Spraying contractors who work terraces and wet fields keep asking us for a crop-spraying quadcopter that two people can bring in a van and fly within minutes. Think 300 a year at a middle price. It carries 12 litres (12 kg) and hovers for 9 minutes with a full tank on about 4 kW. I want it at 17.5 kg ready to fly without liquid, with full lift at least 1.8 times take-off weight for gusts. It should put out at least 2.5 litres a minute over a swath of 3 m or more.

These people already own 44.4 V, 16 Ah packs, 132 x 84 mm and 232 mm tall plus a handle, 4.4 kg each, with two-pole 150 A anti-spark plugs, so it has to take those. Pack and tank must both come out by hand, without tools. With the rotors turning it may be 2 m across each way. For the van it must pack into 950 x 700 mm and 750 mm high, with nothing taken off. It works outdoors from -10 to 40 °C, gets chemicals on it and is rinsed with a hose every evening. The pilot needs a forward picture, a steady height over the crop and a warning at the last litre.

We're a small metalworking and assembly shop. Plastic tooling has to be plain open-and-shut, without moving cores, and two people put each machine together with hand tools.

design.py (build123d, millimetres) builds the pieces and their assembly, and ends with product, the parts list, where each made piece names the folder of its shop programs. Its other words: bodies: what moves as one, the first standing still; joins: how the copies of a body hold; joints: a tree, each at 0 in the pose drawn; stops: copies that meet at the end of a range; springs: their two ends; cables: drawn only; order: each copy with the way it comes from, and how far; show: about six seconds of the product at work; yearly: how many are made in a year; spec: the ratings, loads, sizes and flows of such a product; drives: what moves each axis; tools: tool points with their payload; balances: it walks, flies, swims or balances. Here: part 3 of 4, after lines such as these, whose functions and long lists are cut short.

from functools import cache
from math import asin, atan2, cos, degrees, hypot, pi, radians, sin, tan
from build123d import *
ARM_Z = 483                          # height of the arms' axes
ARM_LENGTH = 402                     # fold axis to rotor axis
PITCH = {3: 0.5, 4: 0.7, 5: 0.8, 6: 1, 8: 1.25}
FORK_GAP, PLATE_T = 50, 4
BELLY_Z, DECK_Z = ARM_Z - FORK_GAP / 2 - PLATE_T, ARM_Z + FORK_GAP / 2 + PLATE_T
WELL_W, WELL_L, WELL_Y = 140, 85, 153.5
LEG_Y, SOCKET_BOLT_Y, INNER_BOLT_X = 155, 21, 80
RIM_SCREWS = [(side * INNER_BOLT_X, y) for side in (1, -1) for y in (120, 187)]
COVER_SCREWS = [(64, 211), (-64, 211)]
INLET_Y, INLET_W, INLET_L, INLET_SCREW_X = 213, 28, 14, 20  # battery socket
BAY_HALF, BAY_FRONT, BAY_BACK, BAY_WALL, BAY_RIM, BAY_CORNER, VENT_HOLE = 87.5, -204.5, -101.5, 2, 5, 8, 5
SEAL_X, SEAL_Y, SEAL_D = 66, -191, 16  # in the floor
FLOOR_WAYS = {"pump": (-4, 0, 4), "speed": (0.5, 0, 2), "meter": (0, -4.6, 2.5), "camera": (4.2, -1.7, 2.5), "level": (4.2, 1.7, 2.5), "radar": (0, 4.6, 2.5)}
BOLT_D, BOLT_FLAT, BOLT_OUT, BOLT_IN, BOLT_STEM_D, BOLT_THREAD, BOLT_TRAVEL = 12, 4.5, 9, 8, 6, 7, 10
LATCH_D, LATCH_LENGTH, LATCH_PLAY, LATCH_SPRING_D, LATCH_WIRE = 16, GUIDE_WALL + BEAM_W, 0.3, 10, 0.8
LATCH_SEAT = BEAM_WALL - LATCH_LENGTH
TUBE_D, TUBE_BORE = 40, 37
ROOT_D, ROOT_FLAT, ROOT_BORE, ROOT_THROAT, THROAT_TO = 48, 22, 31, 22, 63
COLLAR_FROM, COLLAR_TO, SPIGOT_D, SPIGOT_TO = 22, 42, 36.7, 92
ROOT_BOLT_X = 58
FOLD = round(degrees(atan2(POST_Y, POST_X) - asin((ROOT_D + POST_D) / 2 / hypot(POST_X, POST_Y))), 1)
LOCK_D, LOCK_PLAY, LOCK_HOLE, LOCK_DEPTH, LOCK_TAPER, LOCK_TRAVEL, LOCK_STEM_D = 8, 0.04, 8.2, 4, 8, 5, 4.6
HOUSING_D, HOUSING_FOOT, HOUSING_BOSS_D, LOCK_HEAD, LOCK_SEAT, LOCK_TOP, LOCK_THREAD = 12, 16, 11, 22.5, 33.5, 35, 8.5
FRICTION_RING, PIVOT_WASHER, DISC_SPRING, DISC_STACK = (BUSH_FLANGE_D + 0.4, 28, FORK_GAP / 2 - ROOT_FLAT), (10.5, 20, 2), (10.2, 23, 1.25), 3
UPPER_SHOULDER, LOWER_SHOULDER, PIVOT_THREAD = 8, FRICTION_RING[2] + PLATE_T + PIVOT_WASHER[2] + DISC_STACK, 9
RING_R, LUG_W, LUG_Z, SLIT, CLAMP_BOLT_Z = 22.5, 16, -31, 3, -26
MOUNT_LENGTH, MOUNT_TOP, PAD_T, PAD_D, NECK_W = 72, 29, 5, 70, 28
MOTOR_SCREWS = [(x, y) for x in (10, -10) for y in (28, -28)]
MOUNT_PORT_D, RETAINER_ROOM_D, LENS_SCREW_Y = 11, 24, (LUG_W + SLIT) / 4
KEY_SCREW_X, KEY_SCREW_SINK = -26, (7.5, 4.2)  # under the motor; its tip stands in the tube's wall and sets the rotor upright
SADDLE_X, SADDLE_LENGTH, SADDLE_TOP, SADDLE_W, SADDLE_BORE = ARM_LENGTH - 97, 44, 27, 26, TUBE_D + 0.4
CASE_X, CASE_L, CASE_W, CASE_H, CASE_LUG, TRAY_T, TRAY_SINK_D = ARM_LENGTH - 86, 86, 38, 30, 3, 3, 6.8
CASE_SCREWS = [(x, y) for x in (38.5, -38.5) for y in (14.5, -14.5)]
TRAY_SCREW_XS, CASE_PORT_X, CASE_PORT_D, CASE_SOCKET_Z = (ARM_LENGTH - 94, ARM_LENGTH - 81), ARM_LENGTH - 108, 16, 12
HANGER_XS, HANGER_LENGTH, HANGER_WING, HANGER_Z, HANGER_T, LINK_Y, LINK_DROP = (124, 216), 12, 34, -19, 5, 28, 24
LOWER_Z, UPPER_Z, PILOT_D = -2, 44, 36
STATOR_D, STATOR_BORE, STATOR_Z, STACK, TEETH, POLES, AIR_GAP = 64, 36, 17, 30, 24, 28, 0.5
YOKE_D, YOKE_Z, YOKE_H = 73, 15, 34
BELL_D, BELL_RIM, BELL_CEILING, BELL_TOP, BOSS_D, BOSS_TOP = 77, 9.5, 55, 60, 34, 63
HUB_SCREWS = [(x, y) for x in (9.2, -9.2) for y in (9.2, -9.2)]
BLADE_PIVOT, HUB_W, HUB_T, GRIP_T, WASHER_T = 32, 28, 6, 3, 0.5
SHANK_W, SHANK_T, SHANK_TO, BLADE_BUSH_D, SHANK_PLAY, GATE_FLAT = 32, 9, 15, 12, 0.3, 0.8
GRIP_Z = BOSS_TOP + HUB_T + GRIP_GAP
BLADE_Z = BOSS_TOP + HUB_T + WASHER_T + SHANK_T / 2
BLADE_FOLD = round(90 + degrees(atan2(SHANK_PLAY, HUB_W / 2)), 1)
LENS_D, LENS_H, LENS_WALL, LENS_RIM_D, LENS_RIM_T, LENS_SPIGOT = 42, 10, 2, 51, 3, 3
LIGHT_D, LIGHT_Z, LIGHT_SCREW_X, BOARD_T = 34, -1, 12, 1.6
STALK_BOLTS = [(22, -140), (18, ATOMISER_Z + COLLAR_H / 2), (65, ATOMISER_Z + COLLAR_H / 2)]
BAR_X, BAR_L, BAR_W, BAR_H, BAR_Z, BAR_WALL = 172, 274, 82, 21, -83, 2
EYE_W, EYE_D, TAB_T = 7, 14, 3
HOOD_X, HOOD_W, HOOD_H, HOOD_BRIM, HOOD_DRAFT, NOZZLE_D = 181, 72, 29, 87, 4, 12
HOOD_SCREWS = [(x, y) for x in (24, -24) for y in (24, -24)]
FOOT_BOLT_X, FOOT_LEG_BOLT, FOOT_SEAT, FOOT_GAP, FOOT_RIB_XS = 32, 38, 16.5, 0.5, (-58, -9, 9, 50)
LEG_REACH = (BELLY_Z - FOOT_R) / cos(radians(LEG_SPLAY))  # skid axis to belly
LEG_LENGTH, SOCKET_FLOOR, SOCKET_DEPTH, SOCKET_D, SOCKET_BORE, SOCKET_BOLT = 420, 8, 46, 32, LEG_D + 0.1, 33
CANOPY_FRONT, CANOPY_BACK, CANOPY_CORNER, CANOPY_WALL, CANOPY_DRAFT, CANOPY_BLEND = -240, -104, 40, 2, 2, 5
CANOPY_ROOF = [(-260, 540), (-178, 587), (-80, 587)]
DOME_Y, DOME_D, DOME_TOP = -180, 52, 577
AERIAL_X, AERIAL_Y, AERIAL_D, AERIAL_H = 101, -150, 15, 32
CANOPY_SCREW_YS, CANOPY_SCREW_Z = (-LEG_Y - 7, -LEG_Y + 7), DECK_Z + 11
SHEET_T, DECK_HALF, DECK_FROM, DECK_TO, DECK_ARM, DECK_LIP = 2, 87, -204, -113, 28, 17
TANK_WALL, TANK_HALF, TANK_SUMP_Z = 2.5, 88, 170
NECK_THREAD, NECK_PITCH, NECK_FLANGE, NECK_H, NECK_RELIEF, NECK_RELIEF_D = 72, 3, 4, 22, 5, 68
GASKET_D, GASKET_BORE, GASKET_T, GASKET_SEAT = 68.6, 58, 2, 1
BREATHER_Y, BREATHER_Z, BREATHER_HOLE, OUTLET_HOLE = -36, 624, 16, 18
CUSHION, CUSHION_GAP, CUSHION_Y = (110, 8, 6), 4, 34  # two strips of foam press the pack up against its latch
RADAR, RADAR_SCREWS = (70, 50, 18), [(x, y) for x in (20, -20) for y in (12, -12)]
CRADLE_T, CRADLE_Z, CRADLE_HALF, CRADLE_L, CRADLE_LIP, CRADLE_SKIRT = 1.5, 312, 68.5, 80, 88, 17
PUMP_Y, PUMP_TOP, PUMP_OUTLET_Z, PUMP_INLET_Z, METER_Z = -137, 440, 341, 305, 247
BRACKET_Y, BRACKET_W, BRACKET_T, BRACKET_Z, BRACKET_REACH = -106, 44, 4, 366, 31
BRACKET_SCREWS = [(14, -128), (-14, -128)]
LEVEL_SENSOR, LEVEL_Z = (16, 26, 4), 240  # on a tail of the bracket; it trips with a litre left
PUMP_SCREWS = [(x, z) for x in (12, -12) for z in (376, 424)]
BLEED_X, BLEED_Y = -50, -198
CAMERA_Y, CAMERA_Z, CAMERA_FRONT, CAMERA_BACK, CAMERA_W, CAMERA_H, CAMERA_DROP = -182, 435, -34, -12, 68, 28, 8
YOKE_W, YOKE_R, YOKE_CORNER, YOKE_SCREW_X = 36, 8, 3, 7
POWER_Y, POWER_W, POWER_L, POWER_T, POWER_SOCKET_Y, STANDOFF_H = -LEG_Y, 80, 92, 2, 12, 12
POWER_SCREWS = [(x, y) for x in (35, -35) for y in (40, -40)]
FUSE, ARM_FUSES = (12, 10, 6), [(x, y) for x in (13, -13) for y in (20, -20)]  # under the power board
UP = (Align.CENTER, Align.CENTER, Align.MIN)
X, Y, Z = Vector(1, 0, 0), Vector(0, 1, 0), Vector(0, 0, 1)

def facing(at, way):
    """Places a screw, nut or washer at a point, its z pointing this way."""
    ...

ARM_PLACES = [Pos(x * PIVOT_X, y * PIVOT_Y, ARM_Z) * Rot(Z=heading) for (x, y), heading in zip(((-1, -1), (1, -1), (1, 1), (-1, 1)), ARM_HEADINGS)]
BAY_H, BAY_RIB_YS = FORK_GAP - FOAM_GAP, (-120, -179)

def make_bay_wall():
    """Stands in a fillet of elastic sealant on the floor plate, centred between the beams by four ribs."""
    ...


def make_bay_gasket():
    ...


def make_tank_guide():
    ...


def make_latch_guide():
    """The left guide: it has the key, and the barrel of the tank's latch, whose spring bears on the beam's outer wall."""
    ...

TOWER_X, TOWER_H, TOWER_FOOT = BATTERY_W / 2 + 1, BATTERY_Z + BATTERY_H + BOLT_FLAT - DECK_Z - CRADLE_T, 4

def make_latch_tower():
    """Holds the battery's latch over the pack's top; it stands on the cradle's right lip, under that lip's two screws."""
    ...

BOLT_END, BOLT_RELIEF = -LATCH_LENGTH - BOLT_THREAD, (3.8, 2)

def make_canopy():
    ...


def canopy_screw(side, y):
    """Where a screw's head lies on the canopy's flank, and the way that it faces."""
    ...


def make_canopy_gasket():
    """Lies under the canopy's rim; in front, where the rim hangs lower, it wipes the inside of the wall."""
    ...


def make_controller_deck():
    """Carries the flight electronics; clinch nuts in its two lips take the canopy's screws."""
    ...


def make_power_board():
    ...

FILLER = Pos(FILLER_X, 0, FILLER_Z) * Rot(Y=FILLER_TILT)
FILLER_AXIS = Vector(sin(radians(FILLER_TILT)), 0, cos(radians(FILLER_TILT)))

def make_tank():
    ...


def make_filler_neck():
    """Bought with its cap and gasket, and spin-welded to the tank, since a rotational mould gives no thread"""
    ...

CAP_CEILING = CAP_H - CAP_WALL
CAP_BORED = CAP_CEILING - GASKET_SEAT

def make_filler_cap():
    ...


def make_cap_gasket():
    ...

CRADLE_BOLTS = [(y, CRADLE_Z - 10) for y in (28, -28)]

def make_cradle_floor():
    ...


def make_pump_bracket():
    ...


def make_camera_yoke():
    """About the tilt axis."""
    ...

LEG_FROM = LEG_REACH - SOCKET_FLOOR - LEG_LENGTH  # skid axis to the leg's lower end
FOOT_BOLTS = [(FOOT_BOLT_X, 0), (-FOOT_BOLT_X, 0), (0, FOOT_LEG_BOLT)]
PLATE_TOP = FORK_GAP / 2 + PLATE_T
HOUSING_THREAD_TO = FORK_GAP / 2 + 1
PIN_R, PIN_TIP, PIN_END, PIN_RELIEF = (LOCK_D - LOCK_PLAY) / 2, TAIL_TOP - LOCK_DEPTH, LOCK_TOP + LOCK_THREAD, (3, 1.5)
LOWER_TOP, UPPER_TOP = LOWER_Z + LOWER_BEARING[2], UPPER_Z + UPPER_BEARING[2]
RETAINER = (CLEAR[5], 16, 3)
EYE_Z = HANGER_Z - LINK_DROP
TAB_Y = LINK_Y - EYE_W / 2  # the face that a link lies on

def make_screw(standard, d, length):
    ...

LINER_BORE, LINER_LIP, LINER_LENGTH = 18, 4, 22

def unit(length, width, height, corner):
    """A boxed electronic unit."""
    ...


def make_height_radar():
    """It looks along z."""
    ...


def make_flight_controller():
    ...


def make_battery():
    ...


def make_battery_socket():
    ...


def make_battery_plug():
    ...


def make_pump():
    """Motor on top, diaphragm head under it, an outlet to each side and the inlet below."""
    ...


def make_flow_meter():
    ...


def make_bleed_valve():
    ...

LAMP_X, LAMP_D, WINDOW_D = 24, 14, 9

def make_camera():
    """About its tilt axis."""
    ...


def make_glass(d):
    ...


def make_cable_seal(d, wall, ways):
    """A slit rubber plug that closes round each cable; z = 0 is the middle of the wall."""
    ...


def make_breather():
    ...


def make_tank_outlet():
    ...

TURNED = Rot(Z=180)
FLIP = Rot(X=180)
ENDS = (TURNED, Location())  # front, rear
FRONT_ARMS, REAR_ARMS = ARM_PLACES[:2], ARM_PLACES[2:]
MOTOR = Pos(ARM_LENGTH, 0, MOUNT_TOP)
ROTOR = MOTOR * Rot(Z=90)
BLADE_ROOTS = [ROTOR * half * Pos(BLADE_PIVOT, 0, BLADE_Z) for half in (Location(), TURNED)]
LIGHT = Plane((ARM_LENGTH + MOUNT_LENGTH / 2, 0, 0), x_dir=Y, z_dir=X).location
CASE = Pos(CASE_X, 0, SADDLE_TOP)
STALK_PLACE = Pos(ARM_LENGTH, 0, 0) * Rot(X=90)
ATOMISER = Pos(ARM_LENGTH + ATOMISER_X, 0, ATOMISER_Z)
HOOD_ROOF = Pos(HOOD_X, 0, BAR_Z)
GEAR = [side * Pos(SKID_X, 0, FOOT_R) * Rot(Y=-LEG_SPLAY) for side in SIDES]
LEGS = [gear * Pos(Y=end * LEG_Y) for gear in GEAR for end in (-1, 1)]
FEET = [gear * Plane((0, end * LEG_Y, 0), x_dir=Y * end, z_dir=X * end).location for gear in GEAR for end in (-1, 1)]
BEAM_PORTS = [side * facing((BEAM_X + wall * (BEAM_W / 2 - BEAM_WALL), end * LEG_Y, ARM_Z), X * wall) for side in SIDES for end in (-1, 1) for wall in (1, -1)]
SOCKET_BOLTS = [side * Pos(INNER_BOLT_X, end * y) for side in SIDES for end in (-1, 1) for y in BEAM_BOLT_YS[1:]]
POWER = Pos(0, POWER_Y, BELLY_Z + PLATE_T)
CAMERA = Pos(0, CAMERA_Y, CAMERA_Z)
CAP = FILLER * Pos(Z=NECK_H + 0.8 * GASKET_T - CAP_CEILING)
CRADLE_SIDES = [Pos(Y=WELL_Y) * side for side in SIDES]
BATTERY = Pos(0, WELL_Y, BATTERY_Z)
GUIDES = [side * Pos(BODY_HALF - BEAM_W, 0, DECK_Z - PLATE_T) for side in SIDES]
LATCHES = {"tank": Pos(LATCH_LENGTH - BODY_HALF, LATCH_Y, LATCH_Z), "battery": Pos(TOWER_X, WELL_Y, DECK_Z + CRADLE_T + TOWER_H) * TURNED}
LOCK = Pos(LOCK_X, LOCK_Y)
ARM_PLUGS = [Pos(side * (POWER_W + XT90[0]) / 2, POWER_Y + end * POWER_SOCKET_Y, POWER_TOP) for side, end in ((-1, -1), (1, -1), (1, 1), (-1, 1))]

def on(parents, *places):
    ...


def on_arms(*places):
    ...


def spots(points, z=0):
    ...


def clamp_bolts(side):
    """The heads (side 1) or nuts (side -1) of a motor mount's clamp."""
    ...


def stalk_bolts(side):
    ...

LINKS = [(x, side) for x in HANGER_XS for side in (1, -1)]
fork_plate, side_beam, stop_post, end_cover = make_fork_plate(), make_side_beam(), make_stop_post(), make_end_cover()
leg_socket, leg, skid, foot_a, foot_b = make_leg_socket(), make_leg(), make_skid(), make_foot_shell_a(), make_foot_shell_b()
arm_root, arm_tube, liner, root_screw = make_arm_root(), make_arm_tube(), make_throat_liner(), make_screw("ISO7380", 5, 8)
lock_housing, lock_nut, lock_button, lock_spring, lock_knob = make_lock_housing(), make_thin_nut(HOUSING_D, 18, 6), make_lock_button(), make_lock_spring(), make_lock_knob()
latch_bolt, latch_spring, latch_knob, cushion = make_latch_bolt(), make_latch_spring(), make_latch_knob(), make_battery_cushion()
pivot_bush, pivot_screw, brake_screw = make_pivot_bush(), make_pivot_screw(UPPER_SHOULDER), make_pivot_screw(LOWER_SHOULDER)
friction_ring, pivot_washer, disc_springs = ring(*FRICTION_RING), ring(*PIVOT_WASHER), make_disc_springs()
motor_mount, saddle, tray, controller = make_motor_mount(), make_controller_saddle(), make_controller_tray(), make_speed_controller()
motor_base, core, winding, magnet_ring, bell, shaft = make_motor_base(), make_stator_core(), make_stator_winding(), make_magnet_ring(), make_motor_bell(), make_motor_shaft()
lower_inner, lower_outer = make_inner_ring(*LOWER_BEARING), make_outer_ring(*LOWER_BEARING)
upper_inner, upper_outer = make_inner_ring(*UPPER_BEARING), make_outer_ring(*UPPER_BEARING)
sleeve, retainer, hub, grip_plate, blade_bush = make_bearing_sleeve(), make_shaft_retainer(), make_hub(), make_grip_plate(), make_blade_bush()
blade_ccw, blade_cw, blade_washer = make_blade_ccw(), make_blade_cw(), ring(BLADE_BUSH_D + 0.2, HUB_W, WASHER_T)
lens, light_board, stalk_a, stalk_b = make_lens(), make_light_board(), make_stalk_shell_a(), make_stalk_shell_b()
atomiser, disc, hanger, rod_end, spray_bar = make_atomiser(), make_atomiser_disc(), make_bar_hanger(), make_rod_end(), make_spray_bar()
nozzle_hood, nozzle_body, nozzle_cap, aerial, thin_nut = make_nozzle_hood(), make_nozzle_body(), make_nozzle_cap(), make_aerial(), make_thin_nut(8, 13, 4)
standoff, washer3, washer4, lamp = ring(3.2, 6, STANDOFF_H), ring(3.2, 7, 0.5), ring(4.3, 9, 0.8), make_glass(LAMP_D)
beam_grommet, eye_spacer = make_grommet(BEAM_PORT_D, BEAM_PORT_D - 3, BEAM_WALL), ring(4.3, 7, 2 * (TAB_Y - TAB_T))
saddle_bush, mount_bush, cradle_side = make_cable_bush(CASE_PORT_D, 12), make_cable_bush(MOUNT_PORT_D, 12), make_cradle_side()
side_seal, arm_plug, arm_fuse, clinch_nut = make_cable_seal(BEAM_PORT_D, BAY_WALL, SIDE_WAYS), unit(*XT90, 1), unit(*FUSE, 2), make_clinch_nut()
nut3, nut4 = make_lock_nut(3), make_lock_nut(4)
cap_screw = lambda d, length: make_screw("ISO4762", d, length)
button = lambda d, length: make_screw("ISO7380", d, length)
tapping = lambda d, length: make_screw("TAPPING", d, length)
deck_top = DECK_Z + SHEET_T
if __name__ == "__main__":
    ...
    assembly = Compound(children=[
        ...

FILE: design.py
        *[place * lock_nut for place in on_arms(LOCK * Pos(Z=FORK_GAP / 2) * FLIP)],  # Lock nut
        *[place * lock_spring for place in on_arms(LOCK * Pos(Z=LOCK_HEAD))],  # Lock spring
        *[place * lock_button for place in on_arms(LOCK)],  # Lock button
        *[place * lock_knob for place in on_arms(LOCK * Pos(Z=LOCK_TOP))],  # Lock knob with thread lock
        *[end * Pos(Z=BELLY_Z + PLATE_T) * end_cover for end in ENDS],  # End cover
        *[place * FLIP * tapping(2.9, 13) for place in on(ENDS, *spots(COVER_SCREWS, BELLY_Z))],  # Cover screw
        Pos(Z=BELLY_Z + PLATE_T) * make_bay_wall(),  # Bay wall-1
        Pos(Z=BELLY_Z + PLATE_T + BAY_H) * make_bay_gasket(),  # Bay gasket-1
        *[Plane.YZ.location * Pos(-LEG_Y, ARM_Z, side * (BAY_HALF - BAY_WALL / 2)) * side_seal for side in (1, -1)],  # Side seal
        Pos(SEAL_X, SEAL_Y, BELLY_Z + PLATE_T / 2) * make_cable_seal(SEAL_D, PLATE_T, FLOOR_WAYS),  # Floor seal-1
        facing((0, BAY_FRONT, ARM_Z), -Y) * Cylinder(6, 0.5, align=UP),  # Bay vent-1
        GUIDES[0] * make_tank_guide(),  # Tank guide-1
        GUIDES[1] * make_latch_guide(),  # Latch guide-1
        LATCHES["battery"] * make_latch_tower(),  # Latch tower-1
        *[place * latch_bolt for place in LATCHES.values()],  # Latch bolt
        *[place * facing((LATCH_SEAT, 0, 0), X) * latch_spring for place in LATCHES.values()],  # Latch spring
        *[place * facing((-LATCH_LENGTH, 0, 0), -X) * latch_knob for place in LATCHES.values()],  # Latch knob with thread lock

        *[place * Pos(Z=LEG_REACH) * leg_socket for place in LEGS],  # Leg socket
        *[place * Pos(Z=BELLY_Z + PLATE_T) * cap_screw(4, 16) for place in SOCKET_BOLTS],  # Socket bolt with thread lock
        *[place * Pos(Z=LEG_FROM) * leg for place in LEGS],  # Leg
        *[place * facing((-SOCKET_D / 2, 0, LEG_REACH - SOCKET_BOLT), -X) * cap_screw(4, 40) for place in LEGS],  # Leg bolt
        *[place * facing((SOCKET_D / 2, 0, LEG_REACH - SOCKET_BOLT), X) * nut4 for place in LEGS],  # Leg nut
        *[place * skid for place in GEAR],  # Skid
        *[place * foot_a for place in FEET],  # Foot shell A
        *[place * Rot(Y=180) * foot_b for place in FEET],  # Foot shell B
        *[place * cap_screw(4, 40) for place in on(FEET, *spots(FOOT_BOLTS, FOOT_SEAT))],  # Foot bolt
        *[place * FLIP * nut4 for place in on(FEET, *spots(FOOT_BOLTS, -FOOT_SEAT))],  # Foot nut

        Pos(Y=WELL_Y) * make_cradle_floor(),  # Cradle floor-1
        *[place * cradle_side for place in CRADLE_SIDES],  # Cradle side
        *[place * button(4, 10) for place in on(CRADLE_SIDES, *[facing((CRADLE_HALF, y, z), X) for y, z in CRADLE_BOLTS])],  # Cradle bolt
        *[place * nut4 for place in on(CRADLE_SIDES, *[facing((CRADLE_HALF - 2 * CRADLE_T, y, z), -X) for y, z in CRADLE_BOLTS])],  # Cradle nut
        *[place * button(3, 6) for place in spots(RIM_SCREWS[2:], DECK_Z + CRADLE_T)],  # Cradle screw with thread lock
        *[place * washer3 for place in spots(RIM_SCREWS[:2], DECK_Z + CRADLE_T + TOWER_FOOT)],  # Tower washer
        *[place * button(3, 10) for place in spots(RIM_SCREWS[:2], DECK_Z + CRADLE_T + TOWER_FOOT + 0.5)],  # Tower screw with thread lock
        *[Pos(0, WELL_Y + side * CUSHION_Y, CRADLE_Z + CRADLE_T) * cushion for side in (1, -1)],  # Battery cushion
        Pos(0, WELL_Y, CRADLE_Z) * FLIP * make_height_radar(),  # Height radar-1
        *[Pos(Y=WELL_Y) * place * button(3, 6) for place in spots(RADAR_SCREWS, CRADLE_Z + CRADLE_T)],  # Radar screw with nylon patch
        BATTERY * make_battery(),  # Battery-1
        Pos(0, INLET_Y, DECK_Z) * make_battery_socket(),  # Battery socket-1
        *[Pos(side * INLET_SCREW_X, INLET_Y, DECK_Z + 2) * button(3, 6) for side in (1, -1)],  # Socket screw with thread lock
        Pos(0, INLET_Y, DECK_Z + 10) * make_battery_plug(),  # Battery plug-1
        *[POWER * place * standoff for place in spots(POWER_SCREWS)],  # Board spacer
        POWER * Pos(Z=STANDOFF_H) * make_power_board(),  # Power board-1
        *[POWER * place * FLIP * arm_fuse for place in spots(ARM_FUSES, STANDOFF_H)],  # Arm fuse
        *[POWER * place * cap_screw(3, 18) for place in spots(POWER_SCREWS, STANDOFF_H + POWER_T)],  # Board screw with thread lock
        *[place * arm_plug for place in ARM_PLUGS],  # Arm plug
        Location() * make_controller_deck(),  # Controller deck-1
        *[facing(*canopy_screw(side, y)) * FLIP * Pos(Z=CANOPY_WALL + SHEET_T) * clinch_nut for side in (1, -1) for y in CANOPY_SCREW_YS],  # Canopy nut
        *[TURNED * place * button(3, 6) for place in spots(RIM_SCREWS, deck_top)],  # Deck screw with thread lock
        Pos(0, -146, deck_top) * make_flight_controller(),  # Flight controller-1
        Pos(60, -153, deck_top) * unit(28, 44, 14, 3),  # Receiver-1
        Pos(-60, -153, deck_top) * unit(32, 46, 15, 3),  # Power module-1
        Pos(Z=DECK_Z) * make_canopy_gasket(),  # Canopy gasket-1
        Location() * make_canopy(),  # Canopy-1
        *[facing(*canopy_screw(side, y)) * button(3, 6) for side in (1, -1) for y in CANOPY_SCREW_YS],  # Canopy screw with nylon patch
        Pos(0, DOME_Y, DOME_TOP - CANOPY_WALL) * FLIP * unit(42, 42, 13, 20),  # Satellite antenna-1
        *[Pos(side * AERIAL_X, AERIAL_Y, CANOPY_ROOF[1][1]) * aerial for side in (1, -1)],  # Aerial
        *[Pos(side * AERIAL_X, AERIAL_Y, CANOPY_ROOF[1][1] - CANOPY_WALL) * FLIP * thin_nut for side in (1, -1)],  # Aerial nut

        Location() * make_tank(),  # Tank-1
        FILLER * make_filler_neck(),  # Filler neck-1
        CAP * make_filler_cap(),  # Filler cap-1
        CAP * Pos(Z=CAP_CEILING - GASKET_T) * make_cap_gasket(),  # Cap gasket-1
        Pos(0, BREATHER_Y, BREATHER_Z) * make_breather(),  # Breather-1
        Pos(Z=TANK_SUMP_Z) * make_tank_outlet(),  # Tank outlet-1
        Location() * make_pump_bracket(),  # Pump bracket-1
        *[place * FLIP * button(4, 8) for place in spots(BRACKET_SCREWS, BELLY_Z - BRACKET_T)],  # Bracket screw with thread lock
        Pos(Y=PUMP_Y) * make_pump(),  # Pump-1
        *[facing((x, BRACKET_Y, z), Y) * button(4, 10) for x, z in PUMP_SCREWS],  # Pump screw with thread lock
        Pos(Y=PUMP_Y) * make_flow_meter(),  # Flow meter-1
        Pos(BLEED_X, BLEED_Y, BELLY_Z) * make_bleed_valve(),  # Bleed valve-1
        Pos(0, BRACKET_Y, LEVEL_Z + LEVEL_SENSOR[1] / 2) * Rot(X=-90) * unit(*LEVEL_SENSOR, 2),  # Level sensor-1
        CAMERA * make_camera_yoke(),  # Camera yoke-1
        *[Pos(side * YOKE_SCREW_X, CAMERA_Y, BELLY_Z - SHEET_T) * FLIP * button(3, 6) for side in (1, -1)],  # Yoke screw with thread lock
        CAMERA * make_camera(),  # Camera-1
        *[CAMERA * facing((side * LAMP_X, CAMERA_FRONT + 1.5, -CAMERA_DROP), -Y) * lamp for side in (1, -1)],  # Camera lamp
        CAMERA * facing((0, CAMERA_FRONT + 1.5, -CAMERA_DROP), -Y) * make_glass(WINDOW_D),  # Camera window-1
        *[CAMERA * facing((side * (YOKE_W / 2 - SHEET_T), 0, 0), -X * side) * washer4 for side in (1, -1)],  # Camera washer
        CAMERA * facing((YOKE_W / 2, 0, 0), X) * cap_screw(4, 45),  # Camera bolt-1
        CAMERA * facing((-YOKE_W / 2, 0, 0), -X) * nut4,  # Camera nut-1

        *[place * arm_root for place in ARM_PLACES],  # Arm root
        *[place * pivot_screw for place in on_arms(Pos(Z=ROOT_FLAT))],  # Pivot screw
        *[place * brake_screw for place in on_arms(FLIP * Pos(Z=ROOT_FLAT))],  # Lower pivot screw
        *[place * pivot_washer for place in on_arms(FLIP * Pos(Z=PLATE_TOP))],  # Pivot washer
        *[place * disc_springs for place in on_arms(FLIP * Pos(Z=PLATE_TOP + PIVOT_WASHER[2]))],  # Disc springs
        *[place * liner for place in on_arms(facing((COLLAR_FROM - LINER_LIP, 0, 0), X))],  # Throat liner
        *[place * arm_tube for place in ARM_PLACES],  # Arm tube
        *[place * root_screw for place in on_arms(*[facing((ROOT_BOLT_X, side * TUBE_D / 2, 0), Y * side) for side in (1, -1)])],  # Root screw with thread lock
        *[place * saddle for place in on_arms(Pos(X=SADDLE_X))],  # Controller saddle
        *[place * tray for place in on_arms(CASE)],  # Controller tray
        *[place * make_screw("ISO10642", 3, 8) for place in on_arms(*[Pos(x, 0, SADDLE_TOP + TRAY_T) for x in TRAY_SCREW_XS])],  # Tray screw with thread lock
        *[place * saddle_bush for place in on_arms(Pos(CASE_PORT_X, 0, SADDLE_TOP + TRAY_T))],  # Saddle bush
        *[place * controller for place in on_arms(CASE * Pos(Z=TRAY_T))],  # Speed controller
        *[place * button(3, 6) for place in on(on_arms(CASE), *spots(CASE_SCREWS, TRAY_T + CASE_LUG))],  # Controller screw with thread lock
        *[place * motor_mount for place in on_arms(Pos(X=ARM_LENGTH))],  # Motor mount
        *[place * cap_screw(4, 8) for place in on_arms(MOTOR * Pos(KEY_SCREW_X, 0, -KEY_SCREW_SINK[1]))],  # Key screw with thread lock
        *[place * cap_screw(4, 22) for place in on_arms(*clamp_bolts(1))],  # Clamp bolt
        *[place * nut4 for place in on_arms(*clamp_bolts(-1))],  # Clamp nut
        *[place * lens for place in on(FRONT_ARMS, LIGHT)],  # Green lens
        *[place * lens for place in on(REAR_ARMS, LIGHT)],  # Red lens
        *[place * light_board for place in on_arms(LIGHT * Pos(Z=LIGHT_Z - BOARD_T))],  # Light board
        *[place * tapping(2.2, 6.5) for place in on_arms(*[LIGHT * Pos(side * LIGHT_SCREW_X, 0, LIGHT_Z - BOARD_T) * FLIP for side in (1, -1)])],  # Light screw
        *[place * button(3, 8) for place in on_arms(*[LIGHT * Pos(side * LENS_SCREW_Y, CLAMP_BOLT_Z, LENS_RIM_T) for side in (1, -1)])],  # Lens screw with nylon patch

        *[place * motor_base for place in on_arms(MOTOR)],  # Motor base
        *[place * FLIP * cap_screw(4, 12) for place in on(on_arms(MOTOR), *spots(MOTOR_SCREWS, -PAD_T))],  # Motor screw with thread lock
        *[place * core for place in on_arms(MOTOR * Pos(Z=STATOR_Z))],  # Stator core
        *[place * winding for place in on_arms(MOTOR * Pos(Z=STATOR_Z))],  # Stator winding
        *[place * lower_outer for place in on_arms(MOTOR * Pos(Z=LOWER_Z))],  # Lower bearing outer ring
        *[place * lower_inner for place in on_arms(MOTOR * Pos(Z=LOWER_Z))],  # Lower bearing inner ring
        *[place * upper_outer for place in on_arms(MOTOR * Pos(Z=UPPER_Z))],  # Upper bearing outer ring
        *[place * upper_inner for place in on_arms(MOTOR * Pos(Z=UPPER_Z))],  # Upper bearing inner ring
        *[place * sleeve for place in on_arms(MOTOR * Pos(Z=LOWER_TOP))],  # Bearing sleeve
        *[place * shaft for place in on_arms(ROTOR)],  # Motor shaft
        *[place * bell for place in on_arms(ROTOR)],  # Motor bell
        *[place * magnet_ring for place in on_arms(ROTOR * Pos(Z=YOKE_Z))],  # Magnet ring
        *[place * retainer for place in on_arms(ROTOR * Pos(Z=LOWER_Z - RETAINER[2]))],  # Shaft retainer
        *[place * button(5, 12) for place in on_arms(ROTOR * Pos(Z=LOWER_Z - RETAINER[2]) * FLIP)],  # Retainer screw with thread lock
        *[place * hub for place in on_arms(ROTOR * Pos(Z=BOSS_TOP))],  # Hub
        *[place * grip_plate for place in on_arms(ROTOR * Pos(Z=GRIP_Z))],  # Grip plate
        *[place * button(4, 25) for place in on(on_arms(ROTOR), *spots(HUB_SCREWS, GRIP_Z + GRIP_T))],  # Hub screw with thread lock
        *[place * Pos(Z=-SHANK_T / 2 - WASHER_T) * blade_bush for place in on_arms(*BLADE_ROOTS)],  # Blade bush
        *[place * blade_washer for place in on(on_arms(*BLADE_ROOTS), Pos(Z=-SHANK_T / 2 - WASHER_T), Pos(Z=SHANK_T / 2))],  # Blade washer
        *[place * Pos(Z=GRIP_Z + GRIP_T - BLADE_Z) * button(5, 20) for place in on_arms(*BLADE_ROOTS)],  # Blade bolt with thread lock
        *[place * blade_ccw for place in on(ARM_PLACES[0::2], *BLADE_ROOTS)],  # Blade CCW
        *[place * blade_cw for place in on(ARM_PLACES[1::2], *BLADE_ROOTS)],  # Blade CW

        *[place * mount_bush for place in on(REAR_ARMS, Pos(ARM_LENGTH, 0, LUG_Z) * FLIP)],  # Mount bush
        *[place * stalk_a for place in on(REAR_ARMS, STALK_PLACE)],  # Stalk shell A
        *[place * stalk_b for place in on(REAR_ARMS, STALK_PLACE * Rot(Y=180))],  # Stalk shell B
        *[place * cap_screw(3, 25) for place in on(REAR_ARMS, *stalk_bolts(1))],  # Stalk bolt
        *[place * nut3 for place in on(REAR_ARMS, *stalk_bolts(-1))],  # Stalk nut
        *[place * cap_screw(3, 12) for place in on(REAR_ARMS, STALK_PLACE * Pos(*STALK_BOLTS[-1], 4))],  # Collar bolt
        *[place * nut3 for place in on(REAR_ARMS, STALK_PLACE * Pos(*STALK_BOLTS[-1], -4) * FLIP)],  # Collar nut
        *[place * atomiser for place in on(REAR_ARMS, ATOMISER)],  # Atomiser
        *[place * disc for place in on(REAR_ARMS, ATOMISER)],  # Atomiser disc

        *[place * hanger for place in on(FRONT_ARMS, *[Pos(X=x) for x in HANGER_XS])],  # Bar hanger
        *[place * cap_screw(4, 22) for place in on(FRONT_ARMS, *[facing((x, LUG_W / 2, CLAMP_BOLT_Z), Y) for x in HANGER_XS])],  # Hanger bolt
        *[place * nut4 for place in on(FRONT_ARMS, *[facing((x, -LUG_W / 2, CLAMP_BOLT_Z), -Y) for x in HANGER_XS])],  # Hanger nut
        *[place * rod_end for place in on(FRONT_ARMS, *[Pos(x, side * LINK_Y, EYE_Z) for x, side in LINKS])],  # Rod end
        *[place * button(4, 12) for place in on(FRONT_ARMS, *[Pos(x, side * LINK_Y, HANGER_Z + HANGER_T) for x, side in LINKS])],  # Link screw with thread lock
        *[place * cap_screw(4, 70) for place in on(FRONT_ARMS, *[facing((x, LINK_Y + EYE_W / 2, EYE_Z), Y) for x in HANGER_XS])],  # Eye bolt
        *[place * eye_spacer for place in on(FRONT_ARMS, *[facing((x, TAB_T - TAB_Y, EYE_Z), Y) for x in HANGER_XS])],  # Eye spacer
        *[place * nut4 for place in on(FRONT_ARMS, *[facing((x, -LINK_Y - EYE_W / 2, EYE_Z), -Y) for x in HANGER_XS])],  # Eye nut
        *[place * spray_bar for place in on(FRONT_ARMS, Pos(BAR_X, 0, BAR_Z))],  # Spray bar
        *[place * nozzle_hood for place in on(FRONT_ARMS, HOOD_ROOF * Pos(Z=-HOOD_H))],  # Nozzle hood
        *[place * FLIP * tapping(2.9, 13) for place in on(on(FRONT_ARMS, HOOD_ROOF), *spots(HOOD_SCREWS, -BAR_WALL))],  # Nozzle hood screw
        *[place * nozzle_body for place in on(FRONT_ARMS, HOOD_ROOF)],  # Nozzle body
        *[place * nozzle_cap for place in on(FRONT_ARMS, HOOD_ROOF * Pos(Z=-BAR_WALL))],  # Nozzle cap
    ])


# ================================================================ the product
BLACK, GRAPHITE, WHITE, STEEL = "#1f2022 plastic", "#38393a plastic", "#f1f3ef plastic", "stainless steel"
ANODISED, SLATE = "#26272a anodised aluminium", "#3c4048 anodised aluminium"
AL, AL_SHEET, NYLON = "aluminium 6061-T6", "aluminium 5052-H32", "PA6-GF30"


def made(name, material, finish, **more):
    return {name: {"folder": name.lower().replace(" ", "_"), "material": material, "finish": finish, **more}}


def bought(name, what, finish, material, grams, **more):
    return {name: {"bought": what, "finish": finish, "material": material, "grams": grams, **more}}


def standard(what, *names, finish="blackened steel"):
    return {name: {"bought": what, "finish": finish} for name in names}


def thread(male, d, start, end, pitch=None):
    return {"male": male, "d": d, "pitch": pitch or PITCH[d], "from": list(start), "to": list(end)}


STATOR = "frameless outrunner motor 6430, stator 64 x 30, 24 slots, 28 poles, 110 rpm/V, 44.4 V, 3.5 N m, sensorless"
CAMERA_UNIT = "camera with two lamps, 12 V 6 W, IP67"
ATOMISER_UNIT = "spinning-disc atomiser with brushless motor and driver, 44.4 V 60 W, 12000 rpm, with anti-drip valve and 1 mm metering orifice"
NOZZLE_UNIT = "flat-fan nozzle 110-02 with anti-drip valve, push fittings 8 mm in and 6 mm through"
FILLER_UNIT = "tank filler set M72 x 3: spin-weld neck, tethered cap and gasket"
PIECES = {
    **made("Floor plate", AL, ANODISED), **made("Fork plate", AL, ANODISED), **made("Nose plate", AL, ANODISED), **made("Side beam", AL, ANODISED), **made("Stop post", AL, ANODISED),
    **made("End cover", NYLON, GRAPHITE), **made("Bay wall", "PA12", GRAPHITE), **made("Tank guide", "PA12", BLACK), **made("Latch guide", "PA12", BLACK),
    **made("Latch tower", "PA12", BLACK), **made("Latch bolt", AL, SLATE, threads=[thread(True, 5, (-LATCH_LENGTH - BOLT_RELIEF[1], 0, 0), (BOLT_END, 0, 0))]),
    # Closed-cell EPDM foam with an adhesive back
    **made("Bay gasket", "foam", "black rubber"), **made("Canopy gasket", "foam", "black rubber"), **made("Battery cushion", "foam", "black rubber"),
    **made("Leg socket", AL, ANODISED), **made("Leg", AL, "#2a2e37 anodised aluminium"), **made("Skid", AL, SLATE),
    **made("Foot shell A", NYLON, GRAPHITE), **made("Foot shell B", NYLON, GRAPHITE),
    **made("Cradle floor", AL_SHEET, ANODISED), **made("Cradle side", AL_SHEET, ANODISED),
    **made("Controller deck", AL_SHEET, ANODISED), **made("Power board", "FR4", "green"),
    **made("Canopy", "ASA", "#e6ebe4 plastic"), **made("Tank", "HDPE", WHITE),
    **made("Pump bracket", AL_SHEET, ANODISED), **made("Camera yoke", AL_SHEET, ANODISED), **made("Arm root", AL, SLATE),
    **made("Lock housing", "stainless steel 303", STEEL, threads=[thread(True, HOUSING_D, (0, 0, HOUSING_THREAD_TO), (0, 0, HOUSING_FOOT), 1)]),
    **made("Lock button", "stainless steel 303", STEEL, threads=[thread(True, 4, (0, 0, LOCK_TOP + PIN_RELIEF[1]), (0, 0, PIN_END))]),
    **made("Lock spring", "stainless steel 304", STEEL), **made("Latch spring", "stainless steel 304", STEEL),
    **made("Controller saddle", AL, SLATE), **made("Controller tray", AL, ANODISED),
    **made("Motor mount", AL, SLATE), **made("Light board", "FR4", "white"),
    "Green lens": {"folder": "lens", "material": "PC", "finish": "#10c818 plastic"}, "Red lens": {"folder": "lens", "material": "PC", "finish": "#e01418 plastic"},
    **made("Motor base", AL, SLATE), **made("Motor bell", AL, "#1b1b1b anodised aluminium"), **made("Motor shaft", "stainless steel 303", STEEL),
    **made("Bearing sleeve", AL, "aluminium"), **made("Shaft retainer", "stainless steel 303", STEEL),
    **made("Hub", AL, SLATE), **made("Grip plate", AL, "aluminium"), **made("Blade bush", "stainless steel 303", STEEL),
    **made("Blade CCW", NYLON, "#8b8d92 plastic"), **made("Blade CW", NYLON, "#8b8d92 plastic"),
    **made("Stalk shell A", NYLON, "#474746 plastic"), **made("Stalk shell B", NYLON, "#474746 plastic"),
    **made("Bar hanger", AL, ANODISED), **made("Spray bar", NYLON, BLACK), **made("Nozzle hood", NYLON, "#2c2e31 plastic"),

    **bought("Arm tube", "roll-wrapped carbon fibre tube 40 x 37, cut and drilled to order", "#5c5d61 plastic", "carbon fibre", 108),
    **bought("Pivot bush", "flanged bronze plain bearing 10 x 12 x 4, flange 18 x 2", "bronze", "phosphor bronze", 4),
    **{name: piece for title, length in (("Pivot screw", UPPER_SHOULDER), ("Lower pivot screw", LOWER_SHOULDER)) for name, piece in
       bought(title, f"low-head shoulder screw, shoulder 10 x {length:g}, thread M8, thread lock", "blackened steel", "stainless steel 304", 8 + 0.6 * length,
              threads=[thread(True, 8, (0, 0, 0), (0, 0, -PIVOT_THREAD))]).items()},
    **bought("Disc springs", "two stainless disc springs DIN 2093 23 x 10.2 x 1.25 in series, 1.9 kN as fitted", STEEL, "stainless spring steel 301", 6.5),
    **bought("Friction ring", "friction washer of moulded brake lining 28 x 18.4 x 3", "#3a3630 plastic", "phenolic laminate", 1.6),
    **bought("Throat liner", "rubber sleeve 22 x 18 x 22 with round lips", "black rubber", "rubber EPDM", 3),
    **bought("Latch knob with thread lock", "mushroom knob 20 with an M5 insert", "#c8201c plastic", "PA6", 4, threads=[thread(False, 5, (0, 0, 0), (0, 0, BOLT_THREAD + 0.8))]),
    **bought("Blade washer", "PTFE washer 28 x 12.2 x 0.5", "white plastic", "PTFE", 0.5),
    **bought("Stator core", STATOR, "steel", "electrical steel M270-35A", 250), **bought("Stator winding", STATOR, "copper", "copper", 135),
    **bought("Magnet ring", STATOR, "steel", "mild steel S235", 190),
    **bought("Speed controller", "field-oriented speed controller in a finned aluminium case, IP67, 12S 80 A, 150 A peak, with 12 V lamp output and sealed sockets",
             "#2c2e31 anodised aluminium", AL, 130),
    **bought("Battery", "lithium battery pack 12S 44.4 V 16 Ah 20C in a hard case, with protection, fuse and thermistor", BLACK, "PC", 4400),
    **bought("Battery socket", "panel socket, anti-spark, 2 poles 150 A, 300 A peak", "#d9a520 plastic", "PA6", 22),
    **bought("Battery plug", "cable plug, anti-spark, 2 poles 150 A, 300 A peak", "#d9a520 plastic", "PA6", 22),
    **bought("Arm plug", "cable plug XT90, 2 poles 45 A, 90 A peak", "#d9a520 plastic", "PA6", 8),
    **bought("Arm fuse", "surface-mount fuse 100 A, 75 V DC, 12 x 10 x 6 at most", "white plastic", "FR4", 1.5),
    **bought("Board spacer", "nylon spacer 6 x 3.2 x 12", "white plastic", "PA6", 0.3),
    **bought("Flight controller", "flight controller with gyroscopes, accelerometers and barometer, 5 V 5 W", GRAPHITE, "ABS", 85),
    **bought("Receiver", "radio and video receiver, 12 V 4 W", BLACK, "ABS", 25), **bought("Power module", "power module, 44.4 V to 12 V 3 A and 5 V 3 A", BLACK, "ABS", 40),
    **bought("Satellite antenna", "satellite receiver with compass, 5 V 0.5 W", GRAPHITE, "ABS", 30),
    **bought("Aerial", "stub aerial 2.4 GHz with bulkhead stud", GRAPHITE, "ABS", 12, threads=[thread(True, 8, (0, 0, 0), (0, 0, -8), 0.75)]),
    **bought("Height radar", "terrain-following radar 24 GHz, 0.5 to 30 m, 5 V 1.5 W, IP67", GRAPHITE, "PC", 75, threads=[thread(False, 3, (x, y, 0), (x, y, 6)) for x, y in RADAR_SCREWS]),
    **bought("Level sensor", "capacitive level switch that reads through a tank's wall, 5 V 0.03 W, IP67", BLACK, "ABS", 4),
    **bought("Filler neck", FILLER_UNIT, WHITE, "HDPE", 32, threads=[thread(True, NECK_THREAD, (0, 0, NECK_FLANGE + NECK_RELIEF), (0, 0, NECK_H), NECK_PITCH)]),
    **bought("Filler cap", FILLER_UNIT, GRAPHITE, "PP", 30, threads=[thread(False, NECK_THREAD, (0, 0, 0), (0, 0, CAP_BORED - NECK_RELIEF), NECK_PITCH)]),
    **bought("Cap gasket", "flat gasket 68.6 x 58 x 2 of the filler set", "black rubber", "rubber FKM", 4),
    **bought("Breather", "spin-weld tank breather valve", GRAPHITE, "HDPE", 14),
    **bought("Tank outlet", "spin-weld tank outlet with strainer and self-closing coupling for 12 mm hose", GRAPHITE, "HDPE", 14),
    **bought("Pump", "brushless diaphragm pump with driver, 44.4 V 150 W, 5 l/min, 3.5 bar, IP67", "#2b2b2a plastic", "PA6", 390,
             threads=[thread(False, 16, (0, 0, PUMP_INLET_Z), (0, 0, PUMP_INLET_Z + 12), 1.5),
                      *[thread(False, 4, (x, BRACKET_Y - BRACKET_T - PUMP_Y, z), (x, BRACKET_Y - BRACKET_T - PUMP_Y - 9, z)) for x, z in PUMP_SCREWS]]),
    **bought("Flow meter", "turbine flow meter 0.3 to 6 l/min, 5 V", "#333332 plastic", "PA6", 45, threads=[thread(True, 16, (0, 0, PUMP_INLET_Z), (0, 0, PUMP_INLET_Z + 10), 1.5)]),
    **bought("Bleed valve", "hand bleed valve with a 4 mm push fitting and a drain spout", GRAPHITE, "acetal (POM)", 12, threads=[thread(True, 6, (0, 0, 0), (0, 0, PLATE_T + 1))]),
    **bought("Side seal", "slit multi-hole cable seal 34, pierced to order", "black rubber", "rubber EPDM", 4.5),
    **bought("Floor seal", "slit multi-hole cable seal 16, pierced to order", "black rubber", "rubber EPDM", 1.4),
    **bought("Bay vent", "membrane vent 12 on an adhesive polyester carrier, IP67", "white plastic", "PET", 0.1), **bought("Beam grommet", "rubber grommet 31 x 34", "black rubber", "rubber EPDM", 1.5),
    **bought("Saddle bush", "nylon cable bush 16 x 12", BLACK, "PA6", 0.4), **bought("Mount bush", "nylon cable bush 11 x 12", BLACK, "PA6", 0.3),
    **bought("Eye spacer", "round spacer 7 x 4.3, cut to 43", ANODISED, AL, 3),
    **bought("Camera", CAMERA_UNIT, "#2b2b2a plastic", "PC", 70), **bought("Camera lamp", CAMERA_UNIT, "white plastic", "PC", 1),
    **bought("Camera window", CAMERA_UNIT, "#0c0d12 plastic", "glass", 1),
    **bought("Atomiser", ATOMISER_UNIT, "#a9aeb8 anodised aluminium", AL, 110), **bought("Atomiser disc", ATOMISER_UNIT, WHITE, "acetal (POM)", 6),
    **bought("Rod end", "rod end M4, female, series K", STEEL, "stainless steel 304", 9, threads=[thread(False, 4, (0, 0, LINK_DROP), (0, 0, LINK_DROP - 10))]),
    **bought("Nozzle body", NOZZLE_UNIT, BLACK, "acetal (POM)", 14, threads=[thread(True, NOZZLE_D, (0, 0, 0), (0, 0, -12), 1)]),
    **bought("Nozzle cap", "nozzle cap with ceramic tip", "#1f8a3a plastic", "acetal (POM)", 5, threads=[thread(False, NOZZLE_D, (0, 0, 0), (0, 0, -12), 1)]),

    **standard("BEARING 6001", "Lower bearing outer ring", "Lower bearing inner ring", finish="steel"),
    **standard("BEARING 6901", "Upper bearing outer ring", "Upper bearing inner ring", finish="steel"),
    # Screws and nuts are of blackened A2 stainless steel
    **standard("ISO4762 M4x70", "Eye bolt"), **standard("ISO4762 M4x65", "Beam bolt", "Leg beam bolt with thread lock"),
    **standard("ISO4762 M4x45", "Camera bolt"), **standard("ISO4762 M4x40", "Leg bolt", "Foot bolt"), **standard("ISO4762 M4x22", "Clamp bolt", "Hanger bolt"),
    **standard("ISO4762 M4x16", "Socket bolt with thread lock"), **standard("ISO4762 M4x12", "Motor screw with thread lock"), **standard("ISO4762 M4x8", "Key screw with thread lock"),
    **standard("ISO4762 M3x25", "Stalk bolt"), **standard("ISO4762 M3x18", "Board screw with thread lock"), **standard("ISO4762 M3x12", "Collar bolt"),
    **standard("ISO7380 M5x20", "Blade bolt with thread lock"), **standard("ISO7380 M5x12", "Retainer screw with thread lock"), **standard("ISO7380 M5x8", "Root screw with thread lock"),
    **standard("ISO7380 M4x25", "Hub screw with thread lock"), **standard("ISO7380 M4x12", "Post screw with thread lock", "Link screw with thread lock"),
    **standard("ISO7380 M4x10", "Pump screw with thread lock", "Cradle bolt"), **standard("ISO7380 M4x8", "Bracket screw with thread lock"),
    **standard("ISO7380 M3x6", "Cradle screw with thread lock", "Socket screw with thread lock", "Deck screw with thread lock", "Canopy screw with nylon patch", "Yoke screw with thread lock",
               "Controller screw with thread lock", "Radar screw with nylon patch"),
    **standard("ISO7380 M3x8", "Lens screw with nylon patch"), **standard("ISO7380 M3x10", "Tower screw with thread lock"),
    **standard("ISO10642 M3x8", "Tray screw with thread lock"), **standard("TAPPING 2.9x13", "Cover screw", "Nozzle hood screw"), **standard("TAPPING 2.2x6.5", "Light screw"),
    **standard("ISO10511 M3", "Stalk nut", "Collar nut"), **standard("ISO4035 M8x0.75", "Aerial nut"), **standard("ISO4035 M12x1", "Lock nut"), **standard("DIN466 M4", "Lock knob with thread lock", finish=STEEL),
    **standard("ISO10511 M4", "Beam nut", "Leg nut", "Foot nut", "Camera nut", "Clamp nut", "Hanger nut", "Eye nut", "Cradle nut"),
    **standard("ISO7089 M3", "Tower washer"), **standard("ISO7089 M4", "Post washer"), **standard("ISO7089 M10", "Pivot washer"),
    **standard("NYLON M4", "Camera washer", finish="white plastic"), **standard("CLINCH M3", "Canopy nut", finish=STEEL),
}


def all_of(name, count, start=0):
    return [f"{name}-{start + k + 1}" for k in range(count)]


def of_arm(k, name, count=1):
    """The copies of a piece on the k-th of the arms that have it."""
    return all_of(name, count, k * count)


def gather(k, counts):
    return [copy for name, count in counts.items() for copy in of_arm(k, name, count)]


def point(place, x=0, y=0, z=0):
    return [round(v, 3) for v in (place * Pos(x, y, z)).position]


def way(place, x=0, y=0, z=0):
    return [round(v, 6) for v in (place * Pos(x, y, z)).position - place.position]


def put(copies, side=Z, travel=40, **more):
    return {"put": [copies] if isinstance(copies, str) else copies, "from": list(side), "travel": travel, **more}


def group(name, first, *steps):
    return {"group": name, "steps": [{"put": [first]}, *steps]}


ARM_NAMES, GUIDE_COPIES = ("front left", "front right", "rear right", "rear left"), ("Tank guide-1", "Latch guide-1")
ARM_PIECES = {"Arm root": 1, "Pivot screw": 1, "Lower pivot screw": 1, "Disc springs": 1, "Throat liner": 1, "Arm tube": 1, "Root screw with thread lock": 2,
              "Controller saddle": 1, "Controller tray": 1, "Tray screw with thread lock": 2, "Saddle bush": 1, "Speed controller": 1, "Controller screw with thread lock": 4,
              "Motor mount": 1, "Key screw with thread lock": 1, "Clamp bolt": 2, "Clamp nut": 2, "Light board": 1, "Light screw": 2,
              "Lens screw with nylon patch": 2, "Motor base": 1, "Motor screw with thread lock": 4, "Stator core": 1, "Stator winding": 1, "Lower bearing outer ring": 1, "Upper bearing outer ring": 1}
FRONT_PIECES = {"Green lens": 1, "Bar hanger": 2, "Hanger bolt": 2, "Hanger nut": 2, "Rod end": 4, "Link screw with thread lock": 4, "Eye bolt": 2, "Eye spacer": 2, "Eye nut": 2, "Spray bar": 1,
                "Nozzle hood": 1, "Nozzle hood screw": 4, "Nozzle body": 1, "Nozzle cap": 1}
REAR_PIECES = {"Red lens": 1, "Mount bush": 1, "Stalk shell A": 1, "Stalk shell B": 1, "Stalk bolt": 4, "Stalk nut": 4, "Collar bolt": 1, "Collar nut": 1, "Atomiser": 1}
ROTOR_PIECES = {"Motor bell": 1, "Motor shaft": 1, "Magnet ring": 1, "Lower bearing inner ring": 1, "Upper bearing inner ring": 1, "Bearing sleeve": 1, "Shaft retainer": 1,
                "Retainer screw with thread lock": 1, "Hub": 1, "Grip plate": 1, "Hub screw with thread lock": 4, "Blade bush": 2, "Blade washer": 4, "Blade bolt with thread lock": 2}

bodies = {"frame": ["Floor plate-1"], "camera": ["Camera-1", "Camera window-1", *all_of("Camera lamp", 2)], "cap": ["Filler cap-1", "Cap gasket-1"]}
joints = [{"name": "camera tilt", "type": "hinge", "on": "frame", "moves": "camera", "at": point(CAMERA), "axis": [1, 0, 0], "range": [-15, 90],
           "holds_by": ["Camera washer-1", "Camera-1"]},
          {"name": "filler cap", "type": "screw", "on": "frame", "moves": "cap", "at": point(FILLER), "axis": list(FILLER_AXIS), "pitch": NECK_PITCH,
           "range": [0, 2160], "comes_out": True}]
joins = [["Filler neck-1", "Tank-1", "weld"], ["Breather-1", "Tank-1", "weld"], ["Tank outlet-1", "Tank-1", "weld"],  # spin welds
         *[["Battery-1", copy, "rests"] for copy in all_of("Battery cushion", 2)],  # lifts out by its handle once unplugged and unlatched
         *[[copy, "Cradle floor-1", "glue"] for copy in all_of("Battery cushion", 2)],
         ["Bay wall-1", "Floor plate-1", "glue"], ["Bay gasket-1", "Bay wall-1", "glue"], ["Bay vent-1", "Bay wall-1", "glue"], ["Canopy gasket-1", "Nose plate-1", "glue"],
         ["Floor seal-1", "Floor plate-1", "snap"], *[[copy, "Bay wall-1", "snap"] for copy in all_of("Side seal", 2)],
         ["Level sensor-1", "Pump bracket-1", "glue"],  # an adhesive pad
         ["Battery plug-1", "Battery socket-1", "press"],  # its spring contacts hold it, and a hand pulls it out
         *[[copy, "Controller deck-1", "press"] for copy in all_of("Canopy nut", 4)],
         ["Satellite antenna-1", "Canopy-1", "glue"],  # an adhesive pad
         *[[copy, "Power board-1", "glue"] for copy in all_of("Arm fuse", 4)],  # soldered
         *[[f"{name}-1", "Controller deck-1", "glue"] for name in ("Flight controller", "Receiver", "Power module")],  # adhesive pads
         *[["Tank-1", guide, "rests"] for guide in GUIDE_COPIES],  # lifts out by its handle once uncoupled and unlatched
         *[[guide, f"Side beam-{k + 1}", "snap"] for k, guide in enumerate(GUIDE_COPIES)],
         *[[copy, f"Side beam-{k // 4 + 1}", "snap"] for k, copy in enumerate(all_of("Beam grommet", 8))],
         *[[f"Leg-{k}", f"Leg socket-{k}", "glue"] for k in (1, 2, 3, 4)]]
stops, springs, drives, arm_order, propeller_order = [], [], [], [], []

latch_steps = {}
for n, (name, housing, wall) in enumerate((("tank", "Latch guide-1", "Side beam-2"), ("battery", "Latch tower-1", "Latch tower-1")), 1):
    latch, place, bolt, knob = f"{name} latch", LATCHES[name], f"Latch bolt-{n}", f"Latch knob with thread lock-{n}"
    bodies[latch] = [bolt, knob]
    joints.append({"name": latch, "type": "slide", "on": "frame", "moves": latch, "at": point(place), "axis": way(place, x=1), "range": [-BOLT_TRAVEL, 0]})
    stops += [{"joint": latch, "at": 0, "between": [knob, wall]}, {"joint": latch, "at": -BOLT_TRAVEL, "between": [bolt, housing]}]
    springs.append({"copy": f"Latch spring-{n}", "from": ["frame", point(place, LATCH_SEAT)], "to": [latch, point(place, -BOLT_IN)]})
    latch_steps[name] = [put(f"Latch spring-{n}", way(place, x=1), 30), put(bolt, way(place, x=1), 40), put(knob, way(place, x=-1), 12)]

for k, (name, arm) in enumerate(zip(ARM_NAMES, ARM_PLACES)):
    n, m, front = k + 1, k % 2, k < 2  # m counts the arms of one end
    out, left = Vector(way(arm, x=1)), Vector(way(arm, y=1))
    top_plate, bottom_plate = ("Nose plate-1", "Floor plate-1") if front else ("Fork plate-2", "Fork plate-1")
    blades = of_arm(k // 2, "Blade CW" if k % 2 else "Blade CCW", 2)
    lens_copy = f"{'Green' if front else 'Red'} lens-{m + 1}"
    bodies[f"{name} arm"] = gather(k, ARM_PIECES) + gather(m, FRONT_PIECES if front else REAR_PIECES)
    bodies[f"{name} button"] = button_copies = [f"Lock button-{n}", f"Lock knob with thread lock-{n}"]
    bodies[f"{name} rotor"] = gather(k, ROTOR_PIECES)
    # The lock's pin holds the arm open, and the friction ring holds it folded
    joints += [{"name": f"{name} fold", "type": "hinge", "on": "frame", "moves": f"{name} arm", "at": point(arm), "axis": [0, 0, 1], "range": [0, FOLD],
                "after": {f"{name} lock": LOCK_TRAVEL, f"{name} blade 1": 90, f"{name} blade 2": -90}, "holds_by": [f"Lock button-{n}", f"Arm root-{n}"]},
               {"name": f"{name} lock", "type": "slide", "on": "frame", "moves": f"{name} button", "at": point(arm * LOCK), "axis": [0, 0, 1], "range": [0, LOCK_TRAVEL]},
               {"name": f"{name} rotor", "type": "hinge", "on": f"{name} arm", "moves": f"{name} rotor", "at": point(arm * MOTOR, z=BLADE_Z), "axis": [0, 0, 1]}]
    for i, blade in enumerate(blades):
        bodies[f"{name} blade {i + 1}"] = [blade]
        joints.append({"name": f"{name} blade {i + 1}", "type": "hinge", "on": f"{name} rotor", "moves": f"{name} blade {i + 1}", "at": point(arm * BLADE_ROOTS[i]),
                       "axis": [0, 0, 1], "range": [-BLADE_FOLD, BLADE_FOLD], "holds_by": [of_arm(k, "Blade washer", 4)[2 * i], blade]})
        stops += [{"joint": f"{name} blade {i + 1}", "at": end, "between": [blade, f"Hub-{n}"]} for end in (-BLADE_FOLD, BLADE_FOLD)]
    stops += [*[{"joint": f"{name} fold", "at": end, "between": [f"Arm root-{n}", f"Stop post-{n}"]} for end in (0, FOLD)],
              {"joint": f"{name} lock", "at": 0, "between": [button_copies[1], f"Lock housing-{n}"]},
              {"joint": f"{name} lock", "at": LOCK_TRAVEL, "between": [f"Lock button-{n}", f"Lock housing-{n}"]}]
    springs.append({"copy": f"Lock spring-{n}", "from": ["frame", point(arm * LOCK, z=LOCK_SEAT)], "to": [f"{name} button", point(arm * LOCK, z=LOCK_HEAD)]})
    # Hover at 31.4 kg: 77 N, 3.1 N m and 2,530 rpm a rotor. Full speed: 163 N and 6.6 N m
    drives.append({"joint": f"{name} rotor", "by": [f"Stator core-{n}", f"Magnet ring-{n}"], "rated": 3.5, "peak": 9, "speed": 3700 * 6})
    upper_bush, lower_bush = of_arm(k, "Pivot bush", 2)
    joins += [[upper_bush, top_plate, "press"], [lower_bush, bottom_plate, "press"], [f"Arm tube-{n}", f"Arm root-{n}", "glue"],
              [f"Motor mount-{n}", f"Arm tube-{n}", "clamp"], [f"Controller saddle-{n}", f"Arm tube-{n}", "glue"], [f"Throat liner-{n}", f"Arm root-{n}", "glue"],
              [f"Stator core-{n}", f"Motor base-{n}", "glue"], [f"Magnet ring-{n}", f"Motor bell-{n}", "glue"], [f"Motor shaft-{n}", f"Motor bell-{n}", "press"],
              [f"Lower bearing outer ring-{n}", f"Motor base-{n}", "press"], [f"Upper bearing outer ring-{n}", f"Motor base-{n}", "glue"],
              [f"Lock housing-{n}", top_plate, "press"], [f"Friction ring-{n}", bottom_plate, "glue"], [f"Saddle bush-{n}", f"Controller saddle-{n}", "glue"]]

    bearing = lambda end: [f"{end} bearing outer ring-{n}", f"{end} bearing inner ring-{n}"]
    steps = [group(f"root {n}", f"Arm root-{n}", put(f"Throat liner-{n}", out, 80)), put(f"@root {n}", -out, 60),
             *[put(copy, left * side, 12) for copy, side in zip(of_arm(k, "Root screw with thread lock", 2), (1, -1))]]
    if front:
        joins += [[hanger_copy, f"Arm tube-{n}", "clamp"] for hanger_copy in of_arm(m, "Bar hanger", 2)]
        steps += [*[put(copy, out, 320) for copy in of_arm(m, "Bar hanger", 2)], put(of_arm(m, "Hanger bolt", 2), left), put(of_arm(m, "Hanger nut", 2), -left, 15)]
    steps += [group(f"controller {n}", f"Controller saddle-{n}", put(f"Controller tray-{n}"), put(of_arm(k, "Tray screw with thread lock", 2), Z, 12)),
              put(f"@controller {n}", out, 170), put(f"Saddle bush-{n}", Z, 15), put(f"Speed controller-{n}"), put(of_arm(k, "Controller screw with thread lock", 4)),
              group(f"motor {n}", f"Motor base-{n}", put(bearing("Upper"), -Z, 60), put(f"Bearing sleeve-{n}", -Z, 50), put(bearing("Lower"), -Z, 15),
                    put([f"Stator core-{n}", f"Stator winding-{n}"], Z, 45),
                    group(f"bell {n}", f"Motor bell-{n}", put(f"Motor shaft-{n}", Z, 75), put(f"Magnet ring-{n}", -Z, 55)), put(f"@bell {n}", Z, 60),
                    put(f"Shaft retainer-{n}", -Z, 10), put(f"Retainer screw with thread lock-{n}", -Z, 15)),
              put(f"Motor mount-{n}", out, 70), put(f"Key screw with thread lock-{n}", Z, 15), put(of_arm(k, "Clamp bolt", 2), left), put(of_arm(k, "Clamp nut", 2), -left, 15),
              put(f"@motor {n}", Z, 20), put(of_arm(k, "Motor screw with thread lock", 4), -Z, 60),
              group(f"light {n}", lens_copy, put(f"Light board-{n}", -out, 10), put(of_arm(k, "Light screw", 2), -out, 10)),
              put(f"@light {n}", out, 15), put(of_arm(k, "Lens screw with nylon patch", 2), out, 15)]
    if front:
        steps += [put(of_arm(m, "Rod end", 4), -Z, 20), put(of_arm(m, "Link screw with thread lock", 4), Z, 20),
                  group(f"bar {n}", f"Nozzle hood-{m + 1}", put(f"Nozzle body-{m + 1}", Z, 20), put(f"Nozzle cap-{m + 1}", -Z), put(f"Spray bar-{m + 1}"),
                        put(of_arm(m, "Nozzle hood screw", 4), -Z, 45)), put(f"@bar {n}", -Z, 30),
                  put(of_arm(m, "Eye spacer", 2), out, 20), put(of_arm(m, "Eye bolt", 2), left, 75), put(of_arm(m, "Eye nut", 2), -left, 15)]
    else:
        bodies[f"{name} disc"] = [f"Atomiser disc-{m + 1}"]
        joints.append({"name": f"{name} atomiser", "type": "hinge", "on": f"{name} arm", "moves": f"{name} disc", "at": point(arm * ATOMISER), "axis": [0, 0, 1]})
        drives.append({"joint": f"{name} atomiser", "by": [f"Atomiser-{m + 1}", f"Atomiser disc-{m + 1}"], "rated": 0.04, "peak": 0.1, "speed": 12000 * 6})
        joins.append([f"Mount bush-{m + 1}", f"Motor mount-{n}", "glue"])
        steps += [put(f"Mount bush-{m + 1}", -Z, 15), put(f"Stalk shell A-{m + 1}", -left), put([f"Atomiser-{m + 1}", f"Atomiser disc-{m + 1}"], left), put(f"Stalk shell B-{m + 1}", left),
                  put([*of_arm(m, "Stalk bolt", 4), f"Collar bolt-{m + 1}"], -left), put([*of_arm(m, "Stalk nut", 4), f"Collar nut-{m + 1}"], left, 15)]
    arm_order += [group(f"arm {n}", f"Arm tube-{n}", *steps), put(f"@arm {n}", Z, 60), *[put(f"{piece}-{n}", -Z, 25) for piece in ("Pivot washer", "Disc springs", "Lower pivot screw")]]
    washers = of_arm(k, "Blade washer", 4)
    propeller_order += [group(f"propeller {n}", f"Hub-{n}", put(of_arm(k, "Blade bush", 2), Z, 15), put(washers[0::2], Z, 15), put(blades, Z, 20), put(washers[1::2], Z, 15),
                              put(f"Grip plate-{n}", Z, 15), put(of_arm(k, "Blade bolt with thread lock", 2), Z, 25)),
                        put(f"@propeller {n}", Z, 30), put(of_arm(k, "Hub screw with thread lock", 4), Z, 30)]

gear_order = []
for k, (leg_place, foot) in enumerate(zip(LEGS, FEET)):
    gear_order += [put(f"Leg-{k + 1}", way(leg_place, z=-1), 45), put(f"Leg bolt-{k + 1}", way(leg_place, x=-1), 45), put(f"Leg nut-{k + 1}", way(leg_place, x=1), 15)]
for k, gear in enumerate(GEAR):  # each skid is laid in the inner shells, and the outer ones close over it
    inner, outer, outward = [f"Foot shell A-{2 * k + 1}", f"Foot shell B-{2 * k + 2}"], [f"Foot shell B-{2 * k + 1}", f"Foot shell A-{2 * k + 2}"], Vector(way(gear, x=1))
    gear_order += [put(inner, -outward), put(f"Skid-{k + 1}", outward), put(outer, outward)]
for k, foot in enumerate(FEET):
    gear_order += [put(of_arm(k, "Foot bolt", 3), way(foot, z=1), 50), put(of_arm(k, "Foot nut", 3), way(foot, z=-1), 15)]

bushes, post_washers, post_screws = all_of("Pivot bush", 8), all_of("Post washer", 8), all_of("Post screw with thread lock", 8)


def top_plate_group(name, plate, end):
    """A top plate with its two bushes and two locks."""
    pair = lambda piece: of_arm(end, piece, 2)
    return group(name, plate, put(bushes[4 * end:4 * end + 4:2], -Z, 10), put(pair("Lock housing"), Z, 20), put(pair("Lock nut"), -Z, 15), put(pair("Lock spring"), -Z, 20),
                 put(pair("Lock button"), -Z, 30), put(pair("Lock knob with thread lock"), Z, 12))


order = [{"put": ["Floor plate-1"]}, put("Floor seal-1", Z, 10), put(all_of("Side beam", 2)), *[put(f"Beam grommet-{k + 1}", way(port, z=1), 10) for k, port in enumerate(BEAM_PORTS)],
         put("Fork plate-1", -Z), put(bushes[1::2], Z, 10), put(all_of("Friction ring", 4), Z, 10),
         put(all_of("Leg socket", 4), -Z), put(all_of("Socket bolt with thread lock", 8), Z, 60),
         put(all_of("Board spacer", 4), Z, 60), group("board", "Power board-1", put(all_of("Arm fuse", 4), -Z, 10)), put("@board", Z, 60), put(all_of("Board screw with thread lock", 4), Z, 60),
         group("bay", "Bay wall-1", put("Side seal-1", X, 10), put("Side seal-2", -X, 10), put("Bay vent-1", -Y, 10), put("Bay gasket-1", Z, 10)), put("@bay", Z, 60),
         *[put(f"Arm plug-{k + 1}", X * side, 10) for k, side in enumerate((-1, 1, 1, -1))],
         put(all_of("Stop post", 4)), put(post_washers[1::2], -Z, 10), put(post_screws[1::2], -Z, 15), put(all_of("End cover", 2), Z, 60), put(all_of("Cover screw", 4), -Z, 15),
         *arm_order,  # the arms are laid on the lower plates and wired; their pivots and the posts then locate the top plates, before these are bolted
         top_plate_group("front top plate", "Nose plate-1", 0), put("@front top plate"), top_plate_group("rear top plate", "Fork plate-2", 1), put("@rear top plate"),
         put(all_of("Pivot screw", 4), Z, 20), put(post_washers[0::2], Z, 10), put(post_screws[0::2], Z, 15),
